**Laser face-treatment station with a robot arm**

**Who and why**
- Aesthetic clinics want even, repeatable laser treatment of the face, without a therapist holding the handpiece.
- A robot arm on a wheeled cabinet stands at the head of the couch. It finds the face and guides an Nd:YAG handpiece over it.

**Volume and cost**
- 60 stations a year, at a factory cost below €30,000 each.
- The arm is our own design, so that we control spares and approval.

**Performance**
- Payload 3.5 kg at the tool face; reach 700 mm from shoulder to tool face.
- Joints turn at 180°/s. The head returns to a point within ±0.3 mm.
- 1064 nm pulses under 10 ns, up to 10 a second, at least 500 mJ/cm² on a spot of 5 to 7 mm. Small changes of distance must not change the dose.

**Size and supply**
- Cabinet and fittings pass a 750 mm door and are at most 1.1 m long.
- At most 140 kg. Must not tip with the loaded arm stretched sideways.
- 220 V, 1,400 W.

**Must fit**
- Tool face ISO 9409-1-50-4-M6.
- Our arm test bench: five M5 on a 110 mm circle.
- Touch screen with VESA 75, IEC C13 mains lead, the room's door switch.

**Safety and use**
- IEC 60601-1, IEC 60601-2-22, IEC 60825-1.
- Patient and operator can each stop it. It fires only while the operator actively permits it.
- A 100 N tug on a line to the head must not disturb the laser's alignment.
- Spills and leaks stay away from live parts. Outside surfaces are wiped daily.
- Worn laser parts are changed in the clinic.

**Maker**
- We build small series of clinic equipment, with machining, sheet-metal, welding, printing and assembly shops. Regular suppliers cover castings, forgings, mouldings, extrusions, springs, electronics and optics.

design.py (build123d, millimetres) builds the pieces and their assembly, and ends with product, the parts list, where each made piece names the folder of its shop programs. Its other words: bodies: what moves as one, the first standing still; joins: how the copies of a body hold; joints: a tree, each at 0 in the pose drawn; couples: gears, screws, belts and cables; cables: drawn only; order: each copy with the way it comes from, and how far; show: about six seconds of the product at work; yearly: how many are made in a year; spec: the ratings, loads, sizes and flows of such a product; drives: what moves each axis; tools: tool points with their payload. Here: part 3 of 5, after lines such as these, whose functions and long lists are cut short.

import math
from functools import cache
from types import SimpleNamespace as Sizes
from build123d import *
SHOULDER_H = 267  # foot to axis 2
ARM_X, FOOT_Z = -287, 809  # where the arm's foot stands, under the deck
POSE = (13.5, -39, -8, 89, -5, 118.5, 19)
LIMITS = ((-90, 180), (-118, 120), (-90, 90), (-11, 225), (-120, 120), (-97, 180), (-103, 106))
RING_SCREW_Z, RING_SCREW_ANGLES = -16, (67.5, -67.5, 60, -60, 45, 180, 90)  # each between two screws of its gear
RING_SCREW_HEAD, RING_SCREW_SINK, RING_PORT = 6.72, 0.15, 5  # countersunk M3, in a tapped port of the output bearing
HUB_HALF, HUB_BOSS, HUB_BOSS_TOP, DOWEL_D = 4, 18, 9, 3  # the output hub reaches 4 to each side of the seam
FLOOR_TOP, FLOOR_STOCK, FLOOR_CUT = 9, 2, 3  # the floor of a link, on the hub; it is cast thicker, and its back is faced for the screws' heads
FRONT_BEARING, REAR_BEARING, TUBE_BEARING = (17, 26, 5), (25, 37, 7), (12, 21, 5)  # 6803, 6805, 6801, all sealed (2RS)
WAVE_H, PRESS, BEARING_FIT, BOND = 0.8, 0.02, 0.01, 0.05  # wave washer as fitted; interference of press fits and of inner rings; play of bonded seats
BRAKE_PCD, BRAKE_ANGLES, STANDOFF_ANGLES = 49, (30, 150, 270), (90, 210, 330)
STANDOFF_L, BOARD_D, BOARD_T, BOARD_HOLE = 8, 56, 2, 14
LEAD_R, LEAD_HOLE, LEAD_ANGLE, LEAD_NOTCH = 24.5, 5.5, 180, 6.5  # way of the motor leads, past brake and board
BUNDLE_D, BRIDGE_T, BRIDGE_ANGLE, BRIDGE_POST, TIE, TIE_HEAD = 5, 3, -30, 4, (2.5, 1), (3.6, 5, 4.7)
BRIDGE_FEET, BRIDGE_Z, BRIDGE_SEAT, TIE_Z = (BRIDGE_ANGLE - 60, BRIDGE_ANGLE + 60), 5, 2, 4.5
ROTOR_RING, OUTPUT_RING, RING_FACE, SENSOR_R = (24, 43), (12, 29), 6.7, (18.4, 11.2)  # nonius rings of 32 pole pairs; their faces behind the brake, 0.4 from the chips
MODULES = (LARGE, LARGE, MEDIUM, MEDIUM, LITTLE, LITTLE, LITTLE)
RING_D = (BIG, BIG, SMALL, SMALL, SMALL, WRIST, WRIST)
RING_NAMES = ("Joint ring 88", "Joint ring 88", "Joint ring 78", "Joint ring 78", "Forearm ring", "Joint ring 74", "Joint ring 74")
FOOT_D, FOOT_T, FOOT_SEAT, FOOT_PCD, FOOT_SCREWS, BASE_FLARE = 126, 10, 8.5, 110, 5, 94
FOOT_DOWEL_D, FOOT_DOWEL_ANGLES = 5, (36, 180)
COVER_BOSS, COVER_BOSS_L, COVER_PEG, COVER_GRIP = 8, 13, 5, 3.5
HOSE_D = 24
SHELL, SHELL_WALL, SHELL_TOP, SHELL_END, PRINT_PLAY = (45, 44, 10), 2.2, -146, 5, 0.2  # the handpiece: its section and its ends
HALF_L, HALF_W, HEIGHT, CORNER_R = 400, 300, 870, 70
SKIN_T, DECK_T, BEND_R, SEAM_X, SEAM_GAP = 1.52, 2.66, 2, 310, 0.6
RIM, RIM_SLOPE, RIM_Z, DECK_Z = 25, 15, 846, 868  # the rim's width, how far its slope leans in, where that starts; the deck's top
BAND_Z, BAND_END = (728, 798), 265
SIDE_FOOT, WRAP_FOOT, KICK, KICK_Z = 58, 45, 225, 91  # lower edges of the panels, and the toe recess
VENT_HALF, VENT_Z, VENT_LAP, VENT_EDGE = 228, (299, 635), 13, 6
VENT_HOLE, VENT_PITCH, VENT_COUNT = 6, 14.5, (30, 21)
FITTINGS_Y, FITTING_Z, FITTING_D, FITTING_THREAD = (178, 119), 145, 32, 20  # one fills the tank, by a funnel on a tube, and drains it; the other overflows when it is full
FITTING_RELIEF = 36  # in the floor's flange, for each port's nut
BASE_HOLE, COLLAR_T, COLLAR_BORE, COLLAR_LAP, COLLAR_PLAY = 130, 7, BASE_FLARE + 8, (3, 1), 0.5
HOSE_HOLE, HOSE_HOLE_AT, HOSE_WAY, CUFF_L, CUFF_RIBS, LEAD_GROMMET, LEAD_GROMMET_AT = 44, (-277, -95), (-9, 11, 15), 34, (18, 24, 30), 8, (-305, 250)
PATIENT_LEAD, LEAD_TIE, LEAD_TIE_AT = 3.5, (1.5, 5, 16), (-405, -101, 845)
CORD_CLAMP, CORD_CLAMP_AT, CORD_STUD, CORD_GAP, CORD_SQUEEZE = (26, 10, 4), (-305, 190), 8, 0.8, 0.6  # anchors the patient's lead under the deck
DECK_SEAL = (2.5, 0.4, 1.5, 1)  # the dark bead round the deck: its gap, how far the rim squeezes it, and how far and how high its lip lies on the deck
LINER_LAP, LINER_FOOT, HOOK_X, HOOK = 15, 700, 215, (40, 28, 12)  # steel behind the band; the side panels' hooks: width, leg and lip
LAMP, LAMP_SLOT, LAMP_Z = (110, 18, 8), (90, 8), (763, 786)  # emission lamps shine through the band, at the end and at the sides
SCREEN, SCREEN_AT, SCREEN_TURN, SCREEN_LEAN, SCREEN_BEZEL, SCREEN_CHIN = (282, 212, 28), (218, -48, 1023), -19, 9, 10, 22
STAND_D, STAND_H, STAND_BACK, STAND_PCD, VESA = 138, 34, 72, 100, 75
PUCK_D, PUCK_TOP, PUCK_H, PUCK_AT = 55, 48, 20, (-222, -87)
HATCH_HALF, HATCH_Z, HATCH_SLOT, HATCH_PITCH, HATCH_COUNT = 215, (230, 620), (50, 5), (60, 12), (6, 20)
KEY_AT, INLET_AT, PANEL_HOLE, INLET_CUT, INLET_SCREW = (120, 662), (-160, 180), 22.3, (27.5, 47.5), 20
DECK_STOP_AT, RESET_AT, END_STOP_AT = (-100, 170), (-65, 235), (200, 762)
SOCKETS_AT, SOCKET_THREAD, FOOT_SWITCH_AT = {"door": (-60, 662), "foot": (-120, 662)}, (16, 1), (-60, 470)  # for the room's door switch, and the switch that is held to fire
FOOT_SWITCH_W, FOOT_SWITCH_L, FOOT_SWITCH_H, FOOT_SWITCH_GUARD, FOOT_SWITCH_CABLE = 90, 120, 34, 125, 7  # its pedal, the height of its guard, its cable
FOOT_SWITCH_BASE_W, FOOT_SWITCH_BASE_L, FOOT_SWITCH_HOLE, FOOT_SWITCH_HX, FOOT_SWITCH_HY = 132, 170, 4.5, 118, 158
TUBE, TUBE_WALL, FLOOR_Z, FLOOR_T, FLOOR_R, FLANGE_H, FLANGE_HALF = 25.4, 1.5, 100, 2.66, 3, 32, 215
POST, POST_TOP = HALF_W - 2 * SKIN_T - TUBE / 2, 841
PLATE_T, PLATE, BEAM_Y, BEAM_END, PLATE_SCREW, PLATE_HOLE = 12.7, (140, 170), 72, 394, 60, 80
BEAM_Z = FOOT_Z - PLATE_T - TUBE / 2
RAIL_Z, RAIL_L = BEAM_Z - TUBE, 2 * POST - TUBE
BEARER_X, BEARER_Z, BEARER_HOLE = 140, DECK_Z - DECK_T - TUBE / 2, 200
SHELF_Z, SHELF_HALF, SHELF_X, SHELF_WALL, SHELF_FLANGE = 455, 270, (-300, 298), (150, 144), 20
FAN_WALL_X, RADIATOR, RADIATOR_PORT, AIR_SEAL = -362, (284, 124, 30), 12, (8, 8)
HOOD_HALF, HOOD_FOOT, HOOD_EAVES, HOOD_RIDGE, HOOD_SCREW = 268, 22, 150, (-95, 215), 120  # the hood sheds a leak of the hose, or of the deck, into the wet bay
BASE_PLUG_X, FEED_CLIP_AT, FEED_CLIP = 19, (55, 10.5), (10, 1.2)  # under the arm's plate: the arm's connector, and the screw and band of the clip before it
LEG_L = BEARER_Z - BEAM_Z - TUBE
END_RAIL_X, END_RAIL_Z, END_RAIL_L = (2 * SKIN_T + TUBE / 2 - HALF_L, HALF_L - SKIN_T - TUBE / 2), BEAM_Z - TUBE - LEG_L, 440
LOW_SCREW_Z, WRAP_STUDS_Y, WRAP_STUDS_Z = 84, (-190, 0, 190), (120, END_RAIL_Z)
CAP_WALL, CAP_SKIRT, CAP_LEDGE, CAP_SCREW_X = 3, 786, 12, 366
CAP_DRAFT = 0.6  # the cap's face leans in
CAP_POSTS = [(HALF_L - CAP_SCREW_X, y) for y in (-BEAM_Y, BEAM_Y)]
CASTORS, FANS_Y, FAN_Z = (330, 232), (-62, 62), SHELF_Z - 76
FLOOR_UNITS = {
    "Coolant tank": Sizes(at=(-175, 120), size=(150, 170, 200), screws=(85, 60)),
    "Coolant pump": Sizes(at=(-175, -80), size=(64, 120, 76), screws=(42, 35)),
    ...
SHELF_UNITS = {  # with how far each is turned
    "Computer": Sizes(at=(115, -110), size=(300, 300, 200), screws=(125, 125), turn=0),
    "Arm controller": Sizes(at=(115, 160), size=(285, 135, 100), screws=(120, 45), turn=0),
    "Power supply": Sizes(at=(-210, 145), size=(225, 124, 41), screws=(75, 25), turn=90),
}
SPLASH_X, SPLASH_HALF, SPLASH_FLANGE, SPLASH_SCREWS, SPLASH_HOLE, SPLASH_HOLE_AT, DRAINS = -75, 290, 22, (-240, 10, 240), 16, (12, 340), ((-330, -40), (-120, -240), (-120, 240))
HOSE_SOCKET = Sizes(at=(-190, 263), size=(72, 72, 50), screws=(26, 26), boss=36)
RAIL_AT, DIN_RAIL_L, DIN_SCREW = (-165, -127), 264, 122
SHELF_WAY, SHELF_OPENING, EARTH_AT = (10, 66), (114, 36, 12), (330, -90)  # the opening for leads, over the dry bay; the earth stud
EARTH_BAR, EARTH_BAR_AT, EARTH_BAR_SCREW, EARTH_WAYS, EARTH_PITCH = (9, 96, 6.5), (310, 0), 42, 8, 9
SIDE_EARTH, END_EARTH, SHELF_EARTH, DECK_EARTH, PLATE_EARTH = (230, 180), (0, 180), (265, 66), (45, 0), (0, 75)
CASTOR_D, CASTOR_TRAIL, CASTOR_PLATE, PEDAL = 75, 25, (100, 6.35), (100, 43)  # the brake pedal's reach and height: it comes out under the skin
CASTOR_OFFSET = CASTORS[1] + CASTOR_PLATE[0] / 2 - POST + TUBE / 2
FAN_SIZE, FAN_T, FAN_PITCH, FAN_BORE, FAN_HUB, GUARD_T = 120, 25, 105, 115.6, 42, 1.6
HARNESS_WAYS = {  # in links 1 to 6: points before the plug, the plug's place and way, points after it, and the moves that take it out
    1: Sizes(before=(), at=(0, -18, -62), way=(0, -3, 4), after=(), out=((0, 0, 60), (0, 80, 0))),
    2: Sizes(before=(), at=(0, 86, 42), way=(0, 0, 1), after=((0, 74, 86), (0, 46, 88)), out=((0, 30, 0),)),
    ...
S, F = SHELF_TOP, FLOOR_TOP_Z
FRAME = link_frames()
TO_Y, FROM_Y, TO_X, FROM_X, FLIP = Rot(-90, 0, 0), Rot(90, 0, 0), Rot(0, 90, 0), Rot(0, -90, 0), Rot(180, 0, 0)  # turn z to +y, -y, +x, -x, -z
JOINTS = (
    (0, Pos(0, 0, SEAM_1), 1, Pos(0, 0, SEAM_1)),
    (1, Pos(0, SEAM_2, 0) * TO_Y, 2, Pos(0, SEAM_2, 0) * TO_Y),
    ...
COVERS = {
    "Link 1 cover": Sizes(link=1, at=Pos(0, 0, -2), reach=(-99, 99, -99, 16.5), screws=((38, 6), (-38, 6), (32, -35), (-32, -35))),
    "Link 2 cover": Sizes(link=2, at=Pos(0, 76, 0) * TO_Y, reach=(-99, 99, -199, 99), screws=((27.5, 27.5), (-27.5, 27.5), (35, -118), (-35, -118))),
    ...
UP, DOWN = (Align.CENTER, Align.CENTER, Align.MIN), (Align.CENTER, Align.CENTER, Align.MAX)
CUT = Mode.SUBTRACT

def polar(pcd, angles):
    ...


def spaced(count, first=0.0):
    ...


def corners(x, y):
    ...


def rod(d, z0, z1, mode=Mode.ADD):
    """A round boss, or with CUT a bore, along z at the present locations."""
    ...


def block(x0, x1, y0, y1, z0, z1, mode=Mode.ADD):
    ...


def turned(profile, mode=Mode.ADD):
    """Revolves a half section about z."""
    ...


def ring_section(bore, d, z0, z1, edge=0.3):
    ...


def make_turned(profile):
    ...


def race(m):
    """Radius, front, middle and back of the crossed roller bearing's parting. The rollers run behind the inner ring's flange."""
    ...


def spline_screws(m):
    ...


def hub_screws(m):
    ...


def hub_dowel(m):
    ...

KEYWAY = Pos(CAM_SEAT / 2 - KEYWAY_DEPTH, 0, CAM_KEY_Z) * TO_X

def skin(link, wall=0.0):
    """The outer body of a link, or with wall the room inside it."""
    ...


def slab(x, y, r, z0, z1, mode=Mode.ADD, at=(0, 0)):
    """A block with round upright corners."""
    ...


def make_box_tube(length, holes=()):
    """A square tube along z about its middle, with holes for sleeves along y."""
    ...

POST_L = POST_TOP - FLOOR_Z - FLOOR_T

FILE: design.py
TUBES = {
    "Post": (POST_L, ()),
    "Rail": (RAIL_L, ()),
    "Bearer": (RAIL_L, (-BEARER_HOLE, BEARER_HOLE)),
    "Beam": (2 * BEAM_END, (-CAP_SCREW_X, CAP_SCREW_X, ARM_X - PLATE_SCREW, ARM_X + PLATE_SCREW)),
    "Leg": (LEG_L, ()),
    "End rail": (END_RAIL_L, WRAP_STUDS_Y),
}


def make_frame_tube(name):
    return make_box_tube(*TUBES[name])


def folded(points, t, r, hollow=()):
    """The section of a folded sheet: points run along one face, and the metal lies to their left. That face is outside each bend, unless hollow says so."""
    face = [Vector(p) for p in points]
    lefts = [Vector(a.Y - b.Y, b.X - a.X).normalized() for a, b in zip(face, face[1:])]
    back = [p + (m + n) * (t / (1 + m.dot(n))) for p, m, n in zip(face, [lefts[0], *lefts], [*lefts, lefts[-1]])]
    with BuildSketch() as section:
        Polygon(*face, *back[::-1], align=None)
        for k, corner in enumerate(zip(face[1:-1], back[1:-1])):
            for p, radius in zip(corner[::-1] if hollow and hollow[k] else corner, (r + t, r)):
                fillet([v for v in section.vertices() if Vector(v) == p], radius)
    return section.face()


def screws_of(unit):
    return [tuple((Pos(*unit.at) * Rot(0, 0, getattr(unit, "turn", 0)) * Pos(x, y)).position)[:2] for x, y in corners(*unit.screws)]


def splash_screws():
    return [(SPLASH_X + SPLASH_FLANGE - 9, y) for y in SPLASH_SCREWS]


def splash_top_screws():
    return [(SPLASH_X - SPLASH_FLANGE + 9, y) for y in SPLASH_SCREWS[::2]]


def hood_screws():
    return [(SHELF_X[0] - HOOD_FOOT + 9, y) for y in (-HOOD_SCREW, HOOD_SCREW)]


def floor_nuts():
    return [EARTH_AT, *earth_bar_screws(), *splash_screws(), *(p for unit in FLOOR_UNITS.values() for p in screws_of(unit))]


def earth_bar_screws():
    return [(EARTH_BAR_AT[0], EARTH_BAR_AT[1] + v) for v in (-EARTH_BAR_SCREW, EARTH_BAR_SCREW)]


def make_castor_plate():
    """Takes a castor's load from the floor tray to the post."""
    with BuildPart() as plate:
        slab(CASTOR_PLATE[0], CASTOR_PLATE[0], 2, 0, CASTOR_PLATE[1], at=(-CASTOR_OFFSET, -CASTOR_OFFSET))
        rod(12.5, 0, CASTOR_PLATE[1], CUT)
    return plate.part


def make_floor_tray():
    """z = 0 is its underside. The side flanges turn down, the end flanges up."""
    x, y, out = HALF_L - SKIN_T, HALF_W - SKIN_T, FLOOR_R + FLOOR_T
    with BuildPart() as tray:
        slab(2 * (x - out), 2 * (y - out), CORNER_R - out - 2, 0, FLOOR_T)
        with BuildSketch(Plane.YZ):
            add(folded([(y, FLOOR_T - FLANGE_H), (y, FLOOR_T), (-y, FLOOR_T), (-y, FLOOR_T - FLANGE_H)], FLOOR_T, FLOOR_R))
        extrude(amount=SEAM_X - 5, both=True)
        with BuildSketch(Plane.XZ):
            add(folded([(-x, FLANGE_H), (-x, 0), (x, 0), (x, FLANGE_H)], FLOOR_T, FLOOR_R))
        extrude(amount=FLANGE_HALF, both=True)
        with Locations(*corners(*CASTORS), *DRAINS):
            rod(12.5, 0, FLOOR_T, CUT)
        with Locations(*floor_nuts()):
            rod(5.4, 0, FLOOR_T, CUT)
        with Locations(*[Pos(u, 0, LOW_SCREW_Z - FLOOR_Z) * TO_Y for u in (-POST, POST)]):
            rod(5.4, -HALF_W, HALF_W, CUT)
        with Locations(*[Pos(0, v, WRAP_STUDS_Z[0] - FLOOR_Z) * TO_X for v in WRAP_STUDS_Y]):
            rod(5, -HALF_L, HALF_L, CUT)
        with Locations(*[Pos(-x, v, FITTING_Z - FLOOR_Z) * TO_X for v in FITTINGS_Y]):
            rod(FITTING_RELIEF, 0, FLOOR_T, CUT)
    return tray.part


def make_shelf():
    """z = 0 is its underside. Its sides turn up to stiffen it, and a tongue at its front turns down to carry radiator and fans."""
    (half, high), out = SHELF_WALL, BEND_R + SKIN_T
    with BuildPart() as shelf:
        block(SHELF_X[0] + out, SHELF_X[1], out - SHELF_HALF, SHELF_HALF - out, 0, SKIN_T)
        fillet(shelf.edges().filter_by(Axis.Z), 5)
        with BuildSketch(Plane.YZ):
            add(folded([(-SHELF_HALF, SHELF_FLANGE), (-SHELF_HALF, 0), (SHELF_HALF, 0), (SHELF_HALF, SHELF_FLANGE)], SKIN_T, BEND_R))
        extrude(amount=SHELF_X[1] - 8, both=True)
        with Locations(SHELF_EARTH):
            rod(4, 0, SKIN_T, CUT)
        with BuildSketch(Plane.XZ):
            add(folded([(0, SKIN_T), (FAN_WALL_X, SKIN_T), (FAN_WALL_X, -high)], SKIN_T, BEND_R))
        extrude(amount=half, both=True)
        with Locations(*corners(POST, BEARER_HOLE), *splash_top_screws(), *[p for unit in SHELF_UNITS.values() for p in screws_of(unit)]):
            rod(4.5, 0, SKIN_T, CUT)
        with Locations(*[(RAIL_AT[0], RAIL_AT[1] + v) for v in (-DIN_SCREW, DIN_SCREW)]):
            rod(4.5, 0, SKIN_T, CUT)
        with Locations(*hood_screws()):
            rod(5.4, 0, SKIN_T, CUT)
        slab(*SHELF_OPENING, 0, SKIN_T, CUT, SHELF_WAY)
        with Locations(*[Pos(FAN_WALL_X, v, FAN_Z - SHELF_Z) * TO_X for v in FANS_Y]):
            rod(FAN_BORE, 0, SKIN_T, CUT)
            with Locations(*corners(FAN_PITCH / 2, FAN_PITCH / 2)):
                rod(4.5, 0, SKIN_T, CUT)
    return shelf.part


def make_drip_hood():
    """Roofs the 24 V supply and the DIN rail. Its foot reaches over the shelf's front edge, and is bedded in silicone on the tongue."""
    x = SHELF_X[0]
    with BuildPart() as hood:
        with BuildSketch(Plane.XZ):
            add(folded([(x - HOOD_FOOT, S), (x, S), (x, S + HOOD_EAVES), (HOOD_RIDGE[0], S + HOOD_RIDGE[1])], SKIN_T, BEND_R, (False, True)))
        extrude(amount=HOOD_HALF, both=True)
        with Locations(*hood_screws()):
            rod(4.5, S, S + SKIN_T, CUT)
    return hood.part


def make_splash_wall():
    """Its foot turns to the dry side, and is bedded in silicone; its head turns to the wet side."""
    x, (y, z) = SPLASH_X, HOSE_SOCKET.at
    with BuildPart() as wall:
        with BuildSketch(Plane.XZ):
            add(folded([(x - SPLASH_FLANGE, SHELF_Z - SKIN_T), (x, SHELF_Z - SKIN_T), (x, F), (x + SPLASH_FLANGE, F)], SKIN_T, BEND_R, (True, False)))
        extrude(amount=SPLASH_HALF, both=True)
        with Locations(*splash_screws()):
            rod(4.5, F, F + SKIN_T, CUT)
        with Locations(*splash_top_screws()):
            rod(5.4, SHELF_Z - SKIN_T, SHELF_Z, CUT)
        with BuildSketch(Plane.YZ.offset(x)):
            with Locations(SPLASH_HOLE_AT):
                Circle(SPLASH_HOLE / 2)
            with Locations((y, z)):
                Circle(HOSE_SOCKET.boss / 2 + 0.5)
                with Locations(*corners(*HOSE_SOCKET.screws)):
                    Circle(2.25)
        extrude(amount=SKIN_T, mode=CUT)
    return wall.part


def make_arm_plate():
    """Takes the arm's foot: five M5 and two dowels on a 110 circle."""
    with BuildPart() as plate:
        slab(*PLATE, 8, -PLATE_T, 0)
        rod(PLATE_HOLE, -PLATE_T, 0, CUT)
        with Locations(*polar(FOOT_PCD, spaced(FOOT_SCREWS, 180))):
            rod(5, -PLATE_T, 0, CUT)
        with Locations(*polar(FOOT_PCD, [a + 180 for a in FOOT_DOWEL_ANGLES])):
            rod(FOOT_DOWEL_D - PRESS, -PLATE_T, 0, CUT)
        with Locations(*corners(PLATE_SCREW, BEAM_Y)):
            rod(6.6, -PLATE_T, 0, CUT)
        with Locations(PLATE_EARTH, FEED_CLIP_AT):
            rod(4, -PLATE_T, 0, CUT)
    return plate.part


# ---------------------------------------------------------------- cabinet: skin
def rim_line(foot):
    """The skin's outer line, as distance in from the face and height."""
    return [(RIM, HEIGHT), (RIM_SLOPE, HEIGHT), (0, RIM_Z), (0, foot)]


def make_side_panel(hand):
    """y = 0 is its face, and the band's notch opens toward -x for hand 1."""
    half = SEAM_X - SEAM_GAP / 2
    with BuildPart() as panel:
        with BuildSketch(Plane.YZ):
            add(folded(rim_line(SIDE_FOOT), SKIN_T, BEND_R))
        extrude(amount=half, both=True)
        with BuildSketch(Plane.XZ), Locations((hand * (BAND_END - HALF_L), sum(BAND_Z) / 2)):
            RectangleRounded(2 * HALF_L, BAND_Z[1] - BAND_Z[0], 4)
        extrude(amount=-SKIN_T, mode=CUT)
        with BuildSketch(Plane.XZ):
            with Locations((-POST, LOW_SCREW_Z), (POST, LOW_SCREW_Z)):
                SlotOverall(7, 4.5, rotation=90)
            with Locations((hand * SIDE_EARTH[0], SIDE_EARTH[1])):
                Circle(2)
        extrude(amount=-SKIN_T, mode=CUT)
    return panel.part


def make_side_liner():
    """Closes a side panel behind its band; it lies about the band's middle."""
    with BuildPart() as liner:
        with BuildSketch():
            RectangleRounded(2 * SEAM_X - SEAM_GAP, BAND_Z[1] - BAND_Z[0] + 2 * LINER_LAP, 3)
            with Locations((0, LAMP_Z[1] - sum(BAND_Z) / 2)):
                SlotOverall(*LAMP_SLOT, mode=CUT)
        extrude(amount=SKIN_T)
    return liner.part


def make_panel_hook():
    """Drops over a side rail; y = 0 lies on the liner, and z = 0 on the rail."""
    wide, leg, lip = HOOK
    with BuildPart() as hook:
        with BuildSketch(Plane.YZ):
            add(folded([(0, leg), (0, 0), (TUBE + 0.3, 0), (TUBE + 0.3, -lip)], SKIN_T, BEND_R, (False, True)))
        extrude(amount=wide / 2, both=True)
    return hook.part


def wrapped(z0, z1, inset=0.0):
    """A sheet rolled round one end of the cabinet; x = 0 is the cabinet's face."""
    leg, y = HALF_L - SEAM_X - SEAM_GAP / 2, HALF_W - inset
    with BuildPart() as sheet:
        with BuildSketch(Plane.XY.offset(z0)):
            add(folded([(leg, y), (inset, y), (inset, -y), (leg, -y)], SKIN_T, CORNER_R - SKIN_T - inset))
        extrude(amount=z1 - z0, dir=(0, 0, 1))
    return sheet.part


def make_end_liner():
    """Carries the front panel on behind the band, up to the cap's lip."""
    with BuildPart() as liner:
        add(wrapped(LINER_FOOT, CAP_SKIRT - SEAM_GAP / 2, SKIN_T))
        with BuildSketch(Plane.YZ):
            with Locations((0, LAMP_Z[0])):
                SlotOverall(*LAMP_SLOT)
            with Locations(*[(y, END_RAIL_Z) for y in WRAP_STUDS_Y]):
                Circle(3)
        extrude(amount=2 * SKIN_T, mode=CUT)
    return liner.part


def panel_screws(half, z):
    return [(y, h) for y in (VENT_EDGE - half, 0, half - VENT_EDGE) for h in (z[0] + VENT_EDGE, z[1] - VENT_EDGE)]


def make_end_panel(front):
    half, z = (VENT_HALF, VENT_Z) if front else (HATCH_HALF, HATCH_Z)
    with BuildPart() as panel:
        add(wrapped(WRAP_FOOT, BAND_Z[0] if front else BAND_Z[1] - SEAM_GAP / 2))
        with BuildSketch(Plane.YZ):
            with Locations((0, 0)):
                RectangleRounded(2 * KICK, 2 * KICK_Z, 12)
            with Locations((0, sum(z) / 2)):
                RectangleRounded(2 * (half - VENT_LAP), z[1] - z[0] - 2 * VENT_LAP, 4)
            with Locations(*panel_screws(half, z)):
                Circle(2.7)
            with Locations(END_EARTH, *[(y, h) for y in WRAP_STUDS_Y for h in WRAP_STUDS_Z]):
                Circle(2)
            if front:
                with Locations(*[(y, FITTING_Z) for y in FITTINGS_Y]):
                    Circle(FITTING_THREAD / 2 + 0.25)
            else:
                with Locations(KEY_AT, END_STOP_AT):
                    Circle(PANEL_HOLE / 2)
                with Locations(*SOCKETS_AT.values()):
                    Circle(SOCKET_THREAD[0] / 2 + 0.1)
                with Locations((KEY_AT[0], KEY_AT[1] + 11)):
                    Rectangle(3.2, 3.9)
                with Locations(INLET_AT):  # IEC 60320 C14 with switch and fuse
                    RectangleRounded(*INLET_CUT, 1.5)
                    with Locations((-INLET_SCREW, 0), (INLET_SCREW, 0)):
                        Circle(1.7)
        extrude(amount=SKIN_T, mode=CUT)
    return panel.part


def vent_holes():
    """Two grids, one in the other's gaps."""
    nx, ny = VENT_COUNT
    return [*GridLocations(VENT_PITCH, VENT_PITCH, nx, ny).local_locations, *GridLocations(VENT_PITCH, VENT_PITCH, nx - 1, ny - 1).local_locations]


def screwed_panel(half, z, hole, places):
    screws = [Pos(y, h - sum(z) / 2) * Wire.make_circle(2.25) for y, h in panel_screws(half, z)]
    face = Face(RectangleRounded(2 * half, z[1] - z[0], 5).wire(), screws + [place * hole for place in places])
    return Solid.extrude(face, (0, 0, SKIN_T))


def make_vent_panel():
    return screwed_panel(VENT_HALF, VENT_Z, Wire.make_circle(VENT_HOLE / 2), vent_holes())


def make_service_hatch():
    return screwed_panel(HATCH_HALF, HATCH_Z, SlotOverall(*HATCH_SLOT).wire(), GridLocations(*HATCH_PITCH, *HATCH_COUNT).local_locations)


def make_end_band():
    """Formed hot, so that it lies on its liner without stress."""
    return wrapped(SEAM_GAP / 2, BAND_Z[1] - BAND_Z[0] - SEAM_GAP / 2)


def make_side_band():
    long, high = SEAM_X + BAND_END - SEAM_GAP, BAND_Z[1] - BAND_Z[0] - SEAM_GAP
    with BuildPart() as band:
        block(0, long, -high / 2, high / 2, 0, SKIN_T)
        fillet(band.edges().filter_by(Axis.Z).group_by(Axis.X)[-1], 4)
    return band.part


def round_the_end(section, bends=()):
    """A section, as distance in from the face and height, swept round one end of the cabinet; x = 0 is its face."""
    leg = HALF_L - SEAM_X - SEAM_GAP / 2
    with BuildPart() as rim:
        with BuildLine() as path:
            FilletPolyline((leg, -HALF_W), (0, -HALF_W), (0, HALF_W), (leg, HALF_W), radius=CORNER_R)
        with BuildSketch(Plane.YZ.offset(leg)) as sketch, Locations((-HALF_W, 0)):
            Polygon(*section, align=None)
            for corner, radius in bends:
                fillet(sketch.vertices().sort_by_distance((corner[0] - HALF_W, corner[1], 0))[0], radius)
        sweep(path=path.line)
        with BuildSketch(Plane.XZ):  # draft on its ends
            Polygon((-1, 700), (leg - 1.3, 700), (leg, BAND_Z[1]), (leg - 1.3, 900), (-1, 900), align=None)
        extrude(amount=HALF_W + 1, both=True, mode=Mode.INTERSECT)
    return rim.part


def cap_well():
    """The hollow of a post, with the hole for its screw."""
    z = BEAM_Z + TUBE / 2
    return make_turned([(0, z), (2.25, z), (2.3, z + CAP_WALL), (4.2, z + CAP_WALL), (5, DECK_Z - DECK_T), (0, DECK_Z - DECK_T)])

def make_end_cap():
    """The moulded top of one end, with a ledge for the deck, a lip behind the band and two hollow posts."""
    seat, foot, w = DECK_Z - DECK_T, BEAM_Z + TUBE / 2, CAP_WALL
    knee, top, inner_knee, inner_top = (CAP_DRAFT, RIM_Z), (RIM_SLOPE, HEIGHT), (w + CAP_DRAFT + 0.2, RIM_Z - 0.8), (RIM_SLOPE + 1.7, HEIGHT - w)
    section = [(RIM - 0.1, HEIGHT), top, knee, (0, BAND_Z[1]), (SKIN_T, BAND_Z[1]), (SKIN_T + 0.15, CAP_SKIRT), (w + 0.05, CAP_SKIRT), inner_knee, inner_top,
               (RIM - w - 0.1, HEIGHT - w), (RIM - w, seat - w), (RIM + CAP_LEDGE + 0.1, seat - w), (RIM + CAP_LEDGE, seat), (RIM, seat)]
    with BuildPart() as cap:
        add(round_the_end(section, [(knee, BEND_R + SKIN_T), (top, BEND_R + SKIN_T), (inner_knee, 1), (inner_top, 1)]))
        with Locations(*CAP_POSTS):
            add(make_turned([(0, foot), (6.9, foot), (7.7, seat - w), (7.6, seat), (0, seat)]))
            add(cap_well(), mode=CUT)
    return cap.part


SCREEN_FOOT = Pos(*SCREEN_AT[:2], DECK_Z) * Rot(0, 0, SCREEN_TURN) * Pos(0, STAND_BACK, 0)
SCREEN_BACK = Pos(0, -STAND_BACK, SCREEN_AT[2] - DECK_Z) * Rot(90 - SCREEN_LEAN, 0, 0) * Pos(0, 0, -SCREEN[2])  # on the foot; z runs to the viewer


def make_deck():
    """z = 0 is its top."""
    inset = RIM + DECK_SEAL[0]
    with BuildPart() as deck:
        slab(2 * (HALF_L - inset), 2 * (HALF_W - inset), CORNER_R - inset, -DECK_T, 0)
        for d, spots in ((BASE_HOLE, [(ARM_X, 0)]), (HOSE_HOLE, [HOSE_HOLE_AT]), (LEAD_GROMMET, [LEAD_GROMMET_AT]), (PANEL_HOLE, [DECK_STOP_AT, RESET_AT]),
                         (4, [*corners(BEARER_X, BEARER_HOLE), *[(CORD_CLAMP_AT[0] + x, CORD_CLAMP_AT[1]) for x in (-CORD_STUD, CORD_STUD)]])):
            with Locations(*spots):
                rod(d, -DECK_T, 0, CUT)
        with Locations(Pos(0, 0, -DECK_Z) * SCREEN_FOOT):
            rod(HOSE_HOLE, -DECK_T, 0, CUT)
            with Locations(*polar(STAND_PCD, spaced(4, 45))):
                rod(4.5, -DECK_T, 0, CUT)
            with Locations(DECK_EARTH):
                rod(4, -DECK_T, 0, CUT)
    return deck.part


def make_deck_seal():
    """z = 0 is the deck's top."""
    gap, squeeze, lap, high = DECK_SEAL
    with BuildPart() as seal:
        for inset, z0, z1, mode in ((RIM - squeeze, -DECK_T, high, Mode.ADD), (RIM + gap, -DECK_T, 0, CUT), (RIM + gap + lap, 0, high, CUT)):
            slab(2 * (HALF_L - inset), 2 * (HALF_W - inset), CORNER_R - inset, z0, z1, mode)
    return seal.part


def make_base_collar():
    """One half; z = 0 is the deck's top."""
    bore, rim, lap, top = COLLAR_BORE / 2, BASE_HOLE / 2 - COLLAR_PLAY, BASE_HOLE / 2 + COLLAR_LAP[0], COLLAR_LAP[1]
    with BuildPart() as collar:
        turned([(bore, -COLLAR_T), (rim, -COLLAR_T, 0.5), (rim, 0), (lap, 0), (lap, top), (bore, top)])
        block(-BASE_HOLE, PRINT_PLAY, -BASE_HOLE, BASE_HOLE, -COLLAR_T, top, CUT)
    return collar.part


def make_collar_seal():
    """z = 0 is the deck's top."""
    with BuildPart() as bead:
        rod(COLLAR_BORE, -COLLAR_T, COLLAR_LAP[1])
        add(skin(0).moved(Pos(0, 0, FOOT_Z + SHOULDER_H - DECK_Z)), mode=CUT)
    return bead.part


def make_screen_stand():
    """A hollow round foot, a hollow neck and a VESA 75 plate."""
    neck = 96
    with BuildPart() as stand:
        rod(STAND_D, 0, STAND_H)
        fillet(stand.edges().group_by(Axis.Z)[-1], 4)
        rod(STAND_D - 6, 0, STAND_H - 5, CUT)
        with Locations(*polar(STAND_PCD, spaced(4, 45))):
            rod(12, 0, STAND_H - 1)
            rod(5, 0, 11, CUT)
        with BuildSketch(Plane.XY.offset(STAND_H - 1)):
            RectangleRounded(60, 40, 10)
        with BuildSketch(Plane.XY.offset(SCREEN_AT[2] - DECK_Z + 15)), Locations((0, -28)):
            RectangleRounded(52, 30, 8)
        loft()
        with Locations(SCREEN_BACK):
            block(-99, 99, -SCREEN[1] / 2 - 2, 99, 0, 99, CUT)
            block(-VESA / 2 - 9, VESA / 2 + 9, -VESA / 2 - 9, VESA / 2 + 9, -6, 0)
            with Locations(*corners(VESA / 2, VESA / 2)):
                rod(4.5, -6, 0, CUT)
        with BuildSketch(Plane.XY.offset(STAND_H - 5.5)):
            RectangleRounded(52, 31, 6)
        with BuildSketch(Plane.XY.offset(neck)), Locations((0, -12.5)):
            RectangleRounded(48, 26, 6)
        loft(mode=CUT)
        with Locations(Pos(0, 0, 52) * FROM_Y):
            rod(15, 0, 40, CUT)
    return stand.part


# ---------------------------------------------------------------- cabinet: bought units
def make_screen():
    """z = 0 is its back, with VESA 75."""
    wide, high, deep = SCREEN
    with BuildPart() as screen:
        slab(wide, high, 4, 0, deep)
        chamfer(screen.edges().group_by(Axis.Z)[0], 3)
        block(SCREEN_BEZEL - wide / 2, wide / 2 - SCREEN_BEZEL, SCREEN_CHIN - high / 2, high / 2 - SCREEN_BEZEL, deep - 3, deep, CUT)
        with Locations(*[Pos(s * wide / 2, 16 - high / 2, deep / 2) * Rot(0, 90 * s, 0) for s in (-1, 1)]):  # the screws of its case
            rod(6, -1.5, 0, CUT)
            rod(4.5, -1.5, -0.3)
        with Locations(*corners(VESA / 2, VESA / 2)):
            rod(4, 0, 9, CUT)
    return screen.part


def make_screen_glass():
    with BuildPart() as glass:
        with Locations((0, (SCREEN_CHIN - SCREEN_BEZEL) / 2)):
            Box(SCREEN[0] - 2 * (SCREEN_BEZEL + 1), SCREEN[1] - SCREEN_BEZEL - SCREEN_CHIN - 2, 2, align=UP)
    return glass.part


def make_patient_button():
    with BuildPart() as puck:
        Cone(PUCK_D / 2, PUCK_TOP / 2, PUCK_H, align=UP)
        fillet(puck.edges().group_by(Axis.Z)[-1], 4)
        fillet(puck.edges().group_by(Axis.Z)[0], 2)
        turned(ring_section(PUCK_D - 20, PUCK_D - 17, PUCK_H - 1.5, PUCK_H + 1), CUT)
    return puck.part


def make_grommet(hole, bore, t=DECK_T):
    r, lip = hole / 2, hole / 2 + 2
    return make_turned([(bore / 2, 1.5, 0.6), (lip, 1.5, 0.6), (lip, 0), (r, 0), (r, -t), (lip, -t), (lip, -t - 1.5, 0.6), (bore / 2, -t - 1.5, 0.6)])


def make_lead_grommet():
    """The lead is pushed through its skin."""
    with BuildPart() as grommet:
        add(make_grommet(LEAD_GROMMET, LEAD_GROMMET - 3))
        turned(ring_section(3.5, LEAD_GROMMET - 2, 0, 0.5))
    return grommet.part


def make_lead_tie():
    """An eye that is tight on the lead, and a tail that binds its coil."""
    t, wide, long = LEAD_TIE
    with BuildPart() as tie:
        rod(PATIENT_LEAD + 2 * t, -wide / 2, wide / 2)
        with Locations(Pos(-(PATIENT_LEAD + t) / 2, 0, 0) * Rot(0, -12, 0)):
            Box(t, wide, long, align=UP)
        rod(PATIENT_LEAD - 0.2, -wide, long, CUT)
    return tie.part


def make_cord_jaw():
    """One jaw of the cord anchorage; the lead runs along y through the origin."""
    long, wide, high = CORD_CLAMP
    with BuildPart() as jaw:
        slab(long, wide, 3, CORD_GAP / 2, CORD_GAP / 2 + high)
        with Locations(Pos(0, 0, -CORD_SQUEEZE / 2) * TO_Y):
            rod(PATIENT_LEAD, -wide, wide, CUT)
        with Locations((-CORD_STUD, 0), (CORD_STUD, 0)):
            rod(4.3, 0, 2 * high, CUT)
    return jaw.part


def make_feed_clip():
    """A P-clip, drawn closed; its screw is on z, and the leads run along x."""
    (wide, t), reach = FEED_CLIP, FEED_CLIP_AT[1]
    with BuildPart() as clip:
        rod(wide, 0, 2 * t)
        block(-wide / 2, wide / 2, 0, reach, 0, 2 * t)
        with Locations(Pos(0, reach, BUNDLE_D / 2 + t) * TO_X):
            rod(BUNDLE_D + 2 * t, -wide / 2, wide / 2)
            rod(BUNDLE_D, -wide, wide, CUT)
        rod(4.4, 0, 2 * t, CUT)
    return clip.part


def make_hose_grommet():
    """A ribbed cuff on a closed grommet, tight on the slanting hose."""
    slant, r = Plane((0, 0, 0), z_dir=HOSE_WAY), HOSE_D / 2
    with BuildPart() as cuff:
        with Locations(slant):
            add(make_turned([(0, -20), (r + 3.5, -20), (r + 1.5, CUFF_L, 1), (0, CUFF_L)]))
            for z in CUFF_RIBS:
                add(make_turned(ring_section(HOSE_D, HOSE_D + 6.5, z - 1.5, z + 1.5, 0.7)))
        block(-99, 99, -99, 99, -99, 1, CUT)
        add(make_grommet(HOSE_HOLE, 6))
        with Locations(slant):
            rod(HOSE_D, -30, CUFF_L, CUT)
    return cuff.part


def make_emission_lamp():
    with BuildPart() as lamp:
        slab(*LAMP[:2], 3, 0, LAMP[2])
    return lamp.part


def make_edge_strip():
    """Lines the opening in the shelf."""
    x, y, r = SHELF_OPENING
    with BuildPart() as strip:
        slab(x, y, r, 0, SKIN_T)
        for z in (-1.5, SKIN_T):
            slab(x + 6, y + 6, r + 3, z, z + 1.5)
        slab(x - 3, y - 3, r - 1.5, -1.5, SKIN_T + 1.5, CUT)
    return strip.part


def make_water_fitting():
    """A capped bulkhead port with a tail for 8 mm tube; z = 0 is the panel's face."""
    with BuildPart() as port:
        turned([(0, 12), (FITTING_D / 2 - 5, 12, 1), (FITTING_D / 2 - 5, 5), (FITTING_D / 2, 5, 2), (FITTING_D / 2, 0), (FITTING_THREAD / 2, 0), (FITTING_THREAD / 2, -12, 1),
                (4, -12), (4, -26, 0.6), (0, -26)])
        with Locations((-5, 0), (5, 0)):
            rod(4, 8, 12, CUT)
    return port.part


def make_floor_unit(name):
    """A unit on its foot plate."""
    (x, y, z), (u, v) = FLOOR_UNITS[name].size, FLOOR_UNITS[name].screws
    with BuildPart() as unit:
        slab(2 * u + 16, 2 * v + 16, 5, 0, 3)
        if name == "Coolant tank":  # with filler cap, flow switch and thermostat
            slab(x, y, 18, 3, z)
            fillet(unit.edges().group_by(Axis.Z)[-1], 10)
            with Locations((20, 30)):
                rod(50, z, z + 18)
            with Locations((-30, -40)):
                rod(24, z, z + 26)
        elif name == "Coolant pump":
            block(-20, 20, -v, v, 3, z / 2)
            with Locations(Pos(0, 0, z - x / 2) * TO_Y):
                rod(x - 8, -y / 2, y / 2)
                rod(x, y / 2 - 30, y / 2)
                rod(10, y / 2, y / 2 + 14)
            with Locations((0, y / 2 - 15)):
                rod(10, z - 8, z + 14)
        elif name == "Water filter":  # a bowl, and a screwed head with both ports
            rod(x - 6, 3, z)
            rod(x, z - 30, z)
            with Locations((-18, 0), (18, 0)):
                rod(10, z, z + 14)
        elif name == "Lamp supply":  # guarded, with its capacitors
            slab(x, y, 4, 3, z)
            with Locations((0, 0, z)), GridLocations(14, 90, 16, 2):
                Box(5, 70, 3, mode=CUT)
        else:
            add(make_turned(ring_section(50, x, 3, z, 18)))
            rod(120, z - 2, z + 3)
        with Locations(*corners(u, v)):
            rod(4.5, 0, 3, CUT)
    return unit.part


def make_shelf_unit(name):
    """A cased unit with cooling slots, a row of sockets at its front and four M4 holes in its floor."""
    x, y, z = SHELF_UNITS[name].size
    with BuildPart() as unit:
        slab(x, y, 3, 0, z)
        with Locations((0, 0, z)), GridLocations(12, 1, int(x / 16), 1):
            Box(4, y - 40, 3, mode=CUT)
        with Locations((-x / 2, 0, 20)), GridLocations(1, 22, 1, min(int(y / 24), 5)):
            Box(6, 16, 14)
        with Locations(*corners(*SHELF_UNITS[name].screws)):
            rod(4, 0, 9, CUT)
    return unit.part


def make_hose_socket():
    """Sealed, with the hose's coupling in front; its leads leave through the wall. z = 0 lies on the wall."""
    x, y, z = HOSE_SOCKET.size
    with BuildPart() as socket:
        slab(x, y, 6, 0, z)
        rod(HOSE_SOCKET.boss, -6, z + 18)
        with Locations(*corners(*HOSE_SOCKET.screws)):
            rod(4, 0, 9, CUT)
    return socket.part


def make_din_rail():
    """EN 60715, 35 x 7.5, along y."""
    with BuildPart() as rail:
        with BuildSketch(Plane.XZ):
            Polygon((-17.5, 7.5), (-17.5, 6.5), (-13.5, 6.5), (-13.5, 0), (13.5, 0), (13.5, 6.5), (17.5, 6.5), (17.5, 7.5), (12.5, 7.5), (12.5, 1), (-12.5, 1), (-12.5, 7.5), align=None)
        extrude(amount=DIN_RAIL_L / 2, both=True)
        with Locations((0, -DIN_SCREW), (0, DIN_SCREW)):
            rod(4.5, 0, 1, CUT)
    return rail.part


def make_rail_unit(long, wide, high):
    """A relay or contactor whose foot clips on the DIN rail."""
    with BuildPart() as unit:
        block(-long / 2, long / 2, -wide / 2, wide / 2, 4, high * 0.7)
        block(-long / 4, long / 4, -wide / 2, wide / 2, 4, high)
        block(-17.5, 17.5, -wide, wide, 6.5, 7.5, CUT)
        block(-15.5, 15.5, -wide, wide, 0, 7.5, CUT)
        with Locations((0, 0, high * 0.7)), GridLocations(long * 0.75, wide / 4, 2, 3):
            Cylinder(2.2, 6, mode=CUT)
    return unit.part


def make_radiator():
    """z = 0 is the face toward its two fans. One tube winds up through it, so the water drives the air out."""
    wide, high, deep = RADIATOR
    with BuildPart() as radiator:
        slab(wide, high, 3, -deep, 0)
        with Locations((0, 0, -deep / 2)), GridLocations(1, 8, 1, 12):
            Box(2 * FAN_SIZE, 4.5, deep, mode=CUT)
        with Locations(*[(v, 0) for v in FANS_Y]), Locations(*corners(FAN_PITCH / 2, FAN_PITCH / 2)):
            rod(4, -12, 0, CUT)
        with Locations(Pos(10 - wide / 2, -high / 2, -deep / 2) * FROM_Y, Pos(wide / 2, high / 2 - 10, -deep / 2) * TO_X):
            rod(10, 0, RADIATOR_PORT)
    return radiator.part


def make_air_seal():
    """As fitted; z = 0 lies on the radiator."""
    (wide, high, _), (band, t) = RADIATOR, AIR_SEAL
    with BuildPart() as seal:
        slab(wide, high, 3, 0, t)
        slab(wide - 2 * band, high - 2 * band, 3, 0, t, CUT)
    return seal.part


def make_fan_frame():
    with BuildPart() as frame:
        slab(FAN_SIZE, FAN_SIZE, 6, 0, FAN_T)
        rod(FAN_BORE, 0, FAN_T, CUT)
        rod(FAN_HUB, FAN_T - 3.4, FAN_T)
        with Locations((0, 0, FAN_T)), PolarLocations(0, 2):
            Box(FAN_BORE + 2, 4.4, 3.4, align=DOWN)
            Box(4.4, FAN_BORE + 2, 3.4, align=DOWN)
        with Locations(*corners(FAN_PITCH / 2, FAN_PITCH / 2)):
            rod(4.3, 0, FAN_T, CUT)
    return frame.part


def make_fan_rotor():
    with BuildPart() as rotor:
        with PolarLocations(0, 7), Locations(Pos(FAN_HUB / 2 - 4, 0, 11) * Rot(38, 0, 0)):
            Box(FAN_BORE / 2, 30, 1.2, align=(Align.MIN, Align.CENTER, Align.CENTER))
        rod(FAN_BORE - 3, 0, FAN_T, Mode.INTERSECT)
        rod(FAN_HUB, 0.5, FAN_T - 3.8)
    return rotor.part


def make_fan_guard():
    """Wire rings on four arms with eyes."""
    with BuildPart() as guard:
        with BuildSketch():
            for r in range(60, 5, -8):
                Circle(r)
                Circle(r - GUARD_T, mode=CUT)
            with PolarLocations(0, 2, 45, 180):
                Rectangle(FAN_PITCH * math.sqrt(2), GUARD_T)
            with Locations(*corners(FAN_PITCH / 2, FAN_PITCH / 2)):
                Circle(4)
                Circle(2.25, mode=CUT)
        extrude(amount=GUARD_T)
    return guard.part


def make_castor_head():
    """z = 0 is its seat; the M12 stem stands up from it."""
    return make_turned([(0, 25), (6, 25, 1), (6, 0), (22, 0, 2), (22, -5), (6, -5), (6, -7.9), (8.5, -7.9), (8.5, -9.9), (0, -9.9)])


def make_castor_fork():
    x, z = CASTOR_TRAIL, CASTOR_D / 2 - FLOOR_Z
    with BuildPart() as fork:
        rod(44, -7.7, -5.2)
        block(-15.4, 15.4, -17, 17, -7.7, -5.2)
        for y in (-15.75, 15.75):
            with BuildSketch(Plane.XZ.offset(y)):
                with Locations((0, -6.45)):
                    Rectangle(30.8, 2.5)
                with Locations((x, z)):
                    Circle(10.4)
                make_hull()
            extrude(amount=1.25, both=True)
        with Locations(Pos(x, 0, z) * TO_Y):
            rod(8, -20, 20)
        rod(12.2, -8, 0, CUT)
    return fork.part


def make_castor_pedal():
    """The brake's stirrup on the axle, drawn released."""
    axle, (reach, top) = CASTOR_D / 2 - FLOOR_Z, (PEDAL[0], PEDAL[1] - FLOOR_Z)
    with BuildPart() as pedal:
        slab(reach - CASTOR_TRAIL + 8, 39.6, 5, 2 * axle - top, top, at=((reach + CASTOR_TRAIL - 8) / 2, 0))
        block(0, CASTOR_TRAIL + CASTOR_D / 2 + 3, -17.2, 17.2, axle - 9, top, CUT)
        with Locations(Pos(CASTOR_TRAIL, 0, axle) * TO_Y):
            rod(8.1, -20, 20, CUT)
    return pedal.part


def make_castor_wheel():
    r = CASTOR_D / 2
    return make_turned([(4.1, -14.3), (9, -14.3), (9, -6), (r - 10, -6), (r - 10, -12.5), (r, -12.5, 4), (r, 12.5, 4), (r - 10, 12.5), (r - 10, 6), (9, 6), (9, 14.3), (4.1, 14.3)])


def make_switch_body(lug):
    """The collar and M22 barrel of a panel switch; z = 0 is the panel's face."""
    with BuildPart() as body:
        turned([(0, -13), (11, -13), (11, 0), (14.75, 0), (14.75, 11, 1.2), (9.2, 11), (9.2, 4), (0, 4)])
        if lug:
            block(-1.5, 1.5, 10, 12.7, -1.4, 0)
    return body.part


def make_switch_nut():
    with BuildPart() as nut:
        turned(ring_section(22, 29, -6, 0))
        with PolarLocations(14.5, 12):
            rod(2.8, -6, 0, CUT)
    return nut.part


def make_switch_contacts():
    with BuildPart() as contacts:
        slab(29.5, 29.5, 2, -19, -9)
        rod(22, -13, -9, CUT)
        with Locations((-5, 0), (5, 0)):
            block(-4.85, 4.85, -19, 19, -47, -19)
            with Locations((0, -14), (0, 14)):
                rod(6.5, -47, -45, CUT)
    return contacts.part


def make_stop_head():
    with BuildPart() as head:
        rod(40, 20, 39)
        fillet(head.edges().group_by(Axis.Z)[-1], 9.5)
        rod(18.1, 9, 20)
    return head.part


def make_reset_head():
    return make_turned([(0, 8), (9.05, 8), (9.05, 11, 0.5), (0, 11)])


def make_panel_socket():
    """Threaded on both sides of its flange; z = 0 is the panel's face."""
    r = SOCKET_THREAD[0] / 2
    return make_turned([(0, -14), (r - 2, -14), (r - 2, -9), (r, -9, 0.5), (r, 0), (r + 2, 0), (r + 2, 2.5), (r, 2.5), (r, 10, 0.5), (0, 10)])


def make_cable_plug():
    r = SOCKET_THREAD[0] / 2
    return make_turned([(r, 4), (r + 1.5, 4, 0.5), (r + 1.5, 14, 0.5), (r - 1, 14), (r - 2, 36, 1), (0, 36), (0, 10), (r, 10)])


def make_foot_switch_base():
    up, hinge = (Align.CENTER, Align.CENTER, Align.MIN), FOOT_SWITCH_L / 2 - 7
    with BuildPart() as base:
        Box(FOOT_SWITCH_BASE_W, FOOT_SWITCH_BASE_L, 3, align=up)
        fillet(base.edges().filter_by(Axis.Z), 6)
        with Locations((0, 1, 0)):
            Box(FOOT_SWITCH_W - 7, FOOT_SWITCH_L - 8, FOOT_SWITCH_H - 11, align=up)  # the switch's housing, under the pedal
        with Locations((0, hinge, 0)):
            Box(FOOT_SWITCH_W - 16, 7, FOOT_SWITCH_H - 4.8, align=up)
        with Locations(Location((0, hinge, FOOT_SWITCH_H - 8), (0, 90, 0))):
            Cylinder(2, FOOT_SWITCH_W - 1)  # the pedal's pin
        with Locations(Location((0, FOOT_SWITCH_L / 2 - 8, 10), (-90, 0, 0))):
            Cylinder(FOOT_SWITCH_CABLE / 2 + 2.5, 16, align=up)  # cable gland
            Cylinder(FOOT_SWITCH_CABLE / 2, 34, align=up)  # the cable, cut short
        if FOOT_SWITCH_GUARD:
            low = (Align.CENTER, Align.MIN)
            with BuildSketch(Plane.XZ):
                with Locations((0, -20)):
                    RectangleRounded(FOOT_SWITCH_BASE_W, FOOT_SWITCH_GUARD + 20, 18, align=low)
                with Locations((0, -17)):
                    RectangleRounded(FOOT_SWITCH_BASE_W - 6, FOOT_SWITCH_GUARD + 14, 15, align=low, mode=Mode.SUBTRACT)
                Rectangle(FOOT_SWITCH_BASE_W, 30, align=(Align.CENTER, Align.MAX), mode=Mode.SUBTRACT)
            extrude(amount=FOOT_SWITCH_L / 2 + 12, both=True)  # the guard, open to the foot; it reaches past the pedal's front edge
        with GridLocations(FOOT_SWITCH_HX, FOOT_SWITCH_HY, 2, 2):
            Cylinder(FOOT_SWITCH_HOLE / 2, 8, mode=Mode.SUBTRACT)
    return base.part


def make_foot_switch_pedal():
    up = (Align.CENTER, Align.CENTER, Align.MIN)
    with BuildPart() as pedal:
        with Locations((0, 0, FOOT_SWITCH_H - 15)):
            Box(FOOT_SWITCH_W, FOOT_SWITCH_L, 14, align=up)
            fillet(pedal.edges().filter_by(Axis.Z), 5)
            fillet(pedal.edges().group_by(Axis.Z)[-1], 2)
            with Locations((0, 2.5, 0)):
                Box(FOOT_SWITCH_W - 5, FOOT_SWITCH_L, 11, align=up, mode=Mode.SUBTRACT)  # hollow below, open at the back
        with Locations(*[(0, k * FOOT_SWITCH_L / 12 - FOOT_SWITCH_L / 8, FOOT_SWITCH_H - 1.5) for k in range(-3, 4)]):
            Box(FOOT_SWITCH_W - 14, 2.5, 1.5, align=up)  # grip ribs
        with Locations(Location((0, FOOT_SWITCH_L / 2 - 7, FOOT_SWITCH_H - 8), (0, 90, 0))):
            Cylinder(2.1, FOOT_SWITCH_W + 1, mode=Mode.SUBTRACT)
    return pedal.part


def make_key_lock():
    """With the key in it."""
    with BuildPart() as lock:
        rod(18.1, 4, 11.5)
        block(-1, 1, -4, 4, 11, 24)
        with BuildSketch(Plane.YZ), Locations((0, 32)):
            RectangleRounded(24, 20, 7)
            with Locations((0, 5)):
                Circle(2.5, mode=CUT)
        extrude(amount=1, both=True)
    return lock.part


def make_mains_inlet():
    """IEC 60320 C14, with its fuse drawer and rocker."""
    with BuildPart() as inlet:
        with BuildSketch():
            RectangleRounded(31, 51.5, 2)
            with Locations((-INLET_SCREW, 0), (INLET_SCREW, 0)):
                Circle(5)
            make_hull()
        extrude(amount=3)
        slab(INLET_CUT[0] - 0.4, INLET_CUT[1] - 0.4, 2.3, -24, 0)
        with BuildSketch(Plane.XY.offset(3)), Locations((0, -13.5)):
            Polygon((-12.3, -8.3), (12.3, -8.3), (12.3, 3.3), (7.3, 8.3), (-7.3, 8.3), (-12.3, 3.3), align=None)
        extrude(amount=-16.5, mode=CUT)
        with Locations((-7, -15.5), (7, -15.5), (0, -11.5)):
            block(-1, 1, -2, 2, -14, 1.5)
            block(-0.4, 0.4, -2.4, 2.4, -32, -24)
        block(-12, 12, -3.7, 4.3, 3, 3.8)
        with Locations(Pos(0, 14, 3) * Rot(0, 9, 0)):
            Box(17.6, 12.6, 5)
        with Locations((-INLET_SCREW, 0), (INLET_SCREW, 0)):
            rod(3.4, 0, 3, CUT)
    return inlet.part


def make_earth_bar():
    """A brass bar with a cross hole and a clamping screw for each lead."""
    wide, long, high = EARTH_BAR
    with BuildPart() as bar:
        Box(wide, long, high, align=UP)
        with GridLocations(1, EARTH_PITCH, 1, EARTH_WAYS):
            rod(6, high, high + 3)
            with Locations(Pos(0, 0, high / 2) * TO_X):
                rod(4, -wide, wide, CUT)
        with Locations((0, -EARTH_BAR_SCREW), (0, EARTH_BAR_SCREW)):
            rod(4.5, 0, high, CUT)
    return bar.part


def make_earth_tag():
    with BuildPart() as tag:
        rod(8, 0, 1)
        block(0, 15, -2, 2, 0, 1)
        rod(4.3, 0, 1, CUT)
    return tag.part


# ---------------------------------------------------------------- layout: where each copy stands, what holds it, and when it goes in
PLACES, BODIES, JOINS, JOINT_LIST, COUPLES, DRIVES, EARTH_TAGS = {}, {"cabinet": []}, [], [], [], [], {}
LINK_BODY = ("cabinet", *(f"link {k}" for k in range(1, 8)))
AXES = ("base", "shoulder", "upper arm roll", "elbow", "forearm roll", "wrist pitch", "tool roll")
WORLD = Pos()


def listed(vector):
    return [round(v, 4) for v in vector]


def point(frame, *at):
    return listed((frame * Pos(*at)).position)


def heading(frame, *way):
    return listed(((frame * Pos(*way)).position - frame.position).normalized())


def put(piece, place, body="cabinet"):
    """Notes the place and the body of a copy, and gives its name."""
    PLACES.setdefault(piece, []).append(place)
    name = f"{piece}-{len(PLACES[piece])}"
    BODIES.setdefault(body, []).append(name)
    return name


def put_all(piece, frame, spots, z=0.0, body="cabinet", turn=WORLD):
    return [put(piece, frame * Pos(x, y, z) * turn, body) for x, y in spots]


def join(how, first, *others):
    JOINS.extend([other, first, how] for other in others)


def step(copies, frame=WORLD, travel=40, way=(0, 0, 1)):
    """The copies come in against a frame's z, or against another way in it."""
    return {"put": [copies] if isinstance(copies, str) else copies, "from": heading(frame, *way), "travel": travel}


def led(copies, *moves):
    """Copies that come by several straight moves, given from their place outward."""
    return {"put": [copies] if isinstance(copies, str) else copies, "path": [listed(move) for move in moves]}


def bench(name, first, steps, frame, travel, way=(0, 0, 1)):
    """A group that is built aside, and the step that brings it in."""
    return [{"group": name, "steps": [{"put": [first]}, *steps]}, step("@" + name, frame, travel, way)]


def hinge(name, on, moves, frame, **more):
    JOINT_LIST.append({"name": name, "type": "hinge", "on": on, "moves": moves, "at": point(frame, 0, 0, 0), "axis": heading(frame, 0, 0, 1), **more})


def bearing(name, place, inner_body, outer_body):
    return [put(f"{name} inner ring", place, inner_body), put(f"{name} outer ring", place, outer_body)]


def board_frame(k):
    """On the side of the board that has the parts, in the link that holds the module."""
    return JOINTS[k][1] * Pos(0, 0, MODULES[k].z_board - BOARD_T) * FLIP


def fit_module(k):
    """Builds the module of axis k + 1 on the bench, screws it into its link and closes it with its ring."""
    (holder, at, carried, hub_at), m, axis = JOINTS[k], MODULES[k], AXES[k]
    f, back, o = FRAME[holder] * at, FRAME[holder] * at * FLIP, FRAME[carried] * hub_at  # o turns with the output
    still, out, fast, size = LINK_BODY[holder], LINK_BODY[carried], f"{axis} rotor", m.size
    holes, ring = spaced(m.screws, 180 / m.screws), f * Rot(0, 0, RING_SCREW_ANGLES[k])
    housing, stator = put(f"Motor housing {size}", f, still), put(f"Stator {size}", f, still)
    coils = [put(f"Windings {size}", f * Pos(0, 0, m.z_stack) * FLIP, still), put(f"Windings {size}", f * Pos(0, 0, m.z_stack + m.stack), still)]
    shaft, rotor, key = put(f"Rotor shaft {size}", f, fast), put(f"Rotor {size}", f, fast), put("Parallel key", f * KEYWAY, fast)
    rear = bearing("Rear bearing", f * Pos(0, 0, m.z_rear), fast, still)
    brake = [put(f"Brake body {size}", f * Pos(0, 0, m.z_rear), still), put(f"Brake disc {size}", f * Pos(0, 0, m.z_rear), fast)]
    gear = [put(f"Flexspline {size}", f, still), put(f"Output bearing outer ring {size}", ring, still), put(f"Output bearing inner ring {size}", o, out),
            put(f"Circular spline {size}", o, out), put(f"Wave generator {size}", f, fast)]
    front = bearing("Front bearing", f * Pos(0, 0, -HUB_HALF), fast, out)
    washer = put("Wave washer", f * Pos(0, 0, FRONT_BEARING[2] - HUB_HALF), out)
    hub, tube = put(f"Output hub {size}", o, out), put(f"Cable tube {size}", o, out)
    dowel = put_all("Dowel 3x10", o, hub_dowel(m), -1.5, out)
    steady = bearing("Tube bearing", f * Pos(0, 0, m.z_brake - 2), out, fast)
    clip = put("Circlip", f * Pos(0, 0, m.z_brake - 3), fast)
    rings = [put("Rotor encoder ring", f * Pos(0, 0, m.z_brake - RING_FACE), fast), put("Output encoder ring", f * Pos(0, 0, m.z_brake - RING_FACE), out)]
    plate, lip = put(f"Seal plate {m.stator}", f * Pos(0, 0, m.z_brim - 0.5), still), put("Input seal", f * Pos(0, 0, m.z_brim + 0.5) * FLIP, still)
    bushes = [put("Lead grip", o * Pos(0, 0, HUB_BOSS_TOP), out), put("Tube bush", o * Pos(0, 0, m.z_tube) * FLIP, out)]
    band, seal = put(RING_NAMES[k], ring, still), put(f"Output seal {size}", f * Pos(0, 0, -0.5), still)
    liner, = put_all("Lead sleeve", f, polar(2 * LEAD_R, [LEAD_ANGLE]), m.z_rear, still)
    top, feet = FRAME[holder] * board_frame(k), polar(BRAKE_PCD, BRIDGE_FEET)
    bridge, tie = put("Lead bridge", top * Pos(0, 0, BRIDGE_Z), still), put("Cable tie", top * Pos(0, 0, BRIDGE_Z + TIE_Z) * Rot(0, 0, BRIDGE_ANGLE), still)
    join("tie", bridge, tie)
    join("glue", housing, stator, liner, plate)
    join("press", plate, lip)
    join("press", tube, *bushes)
    join("glue", shaft, rotor, brake[1], rings[0])
    join("glue", tube, hub, rings[1])
    join("press", shaft, rear[0], front[0], key, gear[4])
    join("press", hub, *dowel)
    join("press", band, seal)  # the outer rings of the three ball bearings are slip fits, shut in by brake, wave washer and circlip
    steps = [
        step([stator, *coils], f), step(liner, back, 12),
        *bench(f"{axis} shaft", shaft, [step(rotor, f, 50), step(key, f, 10, (1, 0, 0))], f, 90),
        step(rear, back), step(brake, back),
        step(put_all("Screw M2.5x20", f, polar(BRAKE_PCD, BRAKE_ANGLES), m.z_brake, still, FLIP), back, 25),
        *bench(f"{axis} seal", plate, [step(lip, f, 10)], f, 45),
        step(gear, f), step(front, f, 15), step(washer, f, 10),
        *bench(f"{axis} output", hub, [step(tube, back, 20), step(dowel, f, 15)], f, 100),
        step(put_all("Screw M3x16", o, spline_screws(m), HUB_HALF - 3.4, out), f, 25),
        step(steady, back, 20),
        {**step(clip, back, 20), "in_place": "opened"},
        step(rings[0], back, 20), step(rings[1], back, 20), step(bushes[0], f, 10), step(bushes[1], back, 10),
        step(put_all("Standoff", f, polar(BRAKE_PCD, STANDOFF_ANGLES), m.z_brake, still, FLIP), back, 15),
        step(put("Drive board", f * Pos(0, 0, m.z_board) * FLIP, still), back, 15),
        step(put_all("Bridge standoff", top, feet, 0, still), back, 15), step(bridge, back, 20),
        step([*put_all("Screw M2.5x5", top, polar(BRAKE_PCD, [BRIDGE_ANGLE + 180]), 0, still), *put_all("Screw M2.5x5", top, feet, BRIDGE_Z + BRIDGE_SEAT, still)], back, 20),
        {"put": [tie], "in_place": "tied"},
    ]
    parent, child, way, moved = (out, still, back, gear[0]) if holder > carried else (still, out, f, gear[3])
    hinge(axis, parent, child, way, range=[round(limit - POSE[k], 1) for limit in LIMITS[k]])
    hinge(fast, still, fast, f)
    COUPLES.append({"follows": fast, "drive": axis, "ratio": m.ratio + 1, "between": [gear[4], moved], "unit": True})
    DRIVES.append({"joint": axis, "by": [stator, rotor], "rated": m.rated, "peak": m.peak, "speed": 180, "brake": True})
    return [
        *bench(f"{axis} module", housing, steps, f, 85),
        step(put_all("Screw M3x30", f, polar(m.pcd, holes), race(m)[1], still), f, 45),
        *bench(f"{axis} ring", band, [step(seal, f, 10)], f, 50),
        step(put("Ring screw", ring * Pos(RING_D[k] / 2 - RING_SCREW_SINK, 0, RING_SCREW_Z) * TO_X, still), ring, 10, (1, 0, 0)),
    ]


def hub_frame(k):
    holder, at, _, _ = JOINTS[k]
    return FRAME[holder] * at


def screw_to_hub(k):
    """The screws that hold a link on the hub of axis k + 1."""
    carried, at = JOINTS[k][2:]
    f, m = FRAME[carried] * at, MODULES[k]
    screws = put_all(f"Screw M{m.hub_screw}x12", f, hub_screws(m), FLOOR_TOP, LINK_BODY[carried])
    if carried in (1, 3):  # their heads pass the inside of the bend
        return led(screws, *[Vector(heading(f, *move)) * Vector(move).length for move in ((0, 0, 14), (0, 4 if carried == 3 else -4, 0), (0, 0, 150))])
    return step(screws, f, 14)


def fit_covers(link):
    steps = []
    for name, cover in COVERS.items():
        if cover.link == link:
            f = FRAME[link] * cover.at
            steps += [step(put(name, FRAME[link], LINK_BODY[link]), f, 25), step(put_all("Cover screw", f, cover.screws, COVER_GRIP, LINK_BODY[link]), f, 45)]
    return steps


def plug_frame(link):
    """z runs along the harness, and x across the link."""
    way = HARNESS_WAYS[link]
    return Location(Plane(way.at, Vector(0, 1, 0).cross(Vector(way.way)) if link != 6 else Vector(1, 0, 0).cross(Vector(way.way)), way.way))


def plug_harness(link):
    """The leads of two modules are plugged together outside the link, and pushed in."""
    f, body = FRAME[link], LINK_BODY[link]
    pair = [put("Harness socket", f * plug_frame(link) * FLIP, body), put("Harness plug", f * plug_frame(link), body)]
    return led(pair, *[Vector(heading(f, *move)) * Vector(move).length for move in HARNESS_WAYS[link].out])
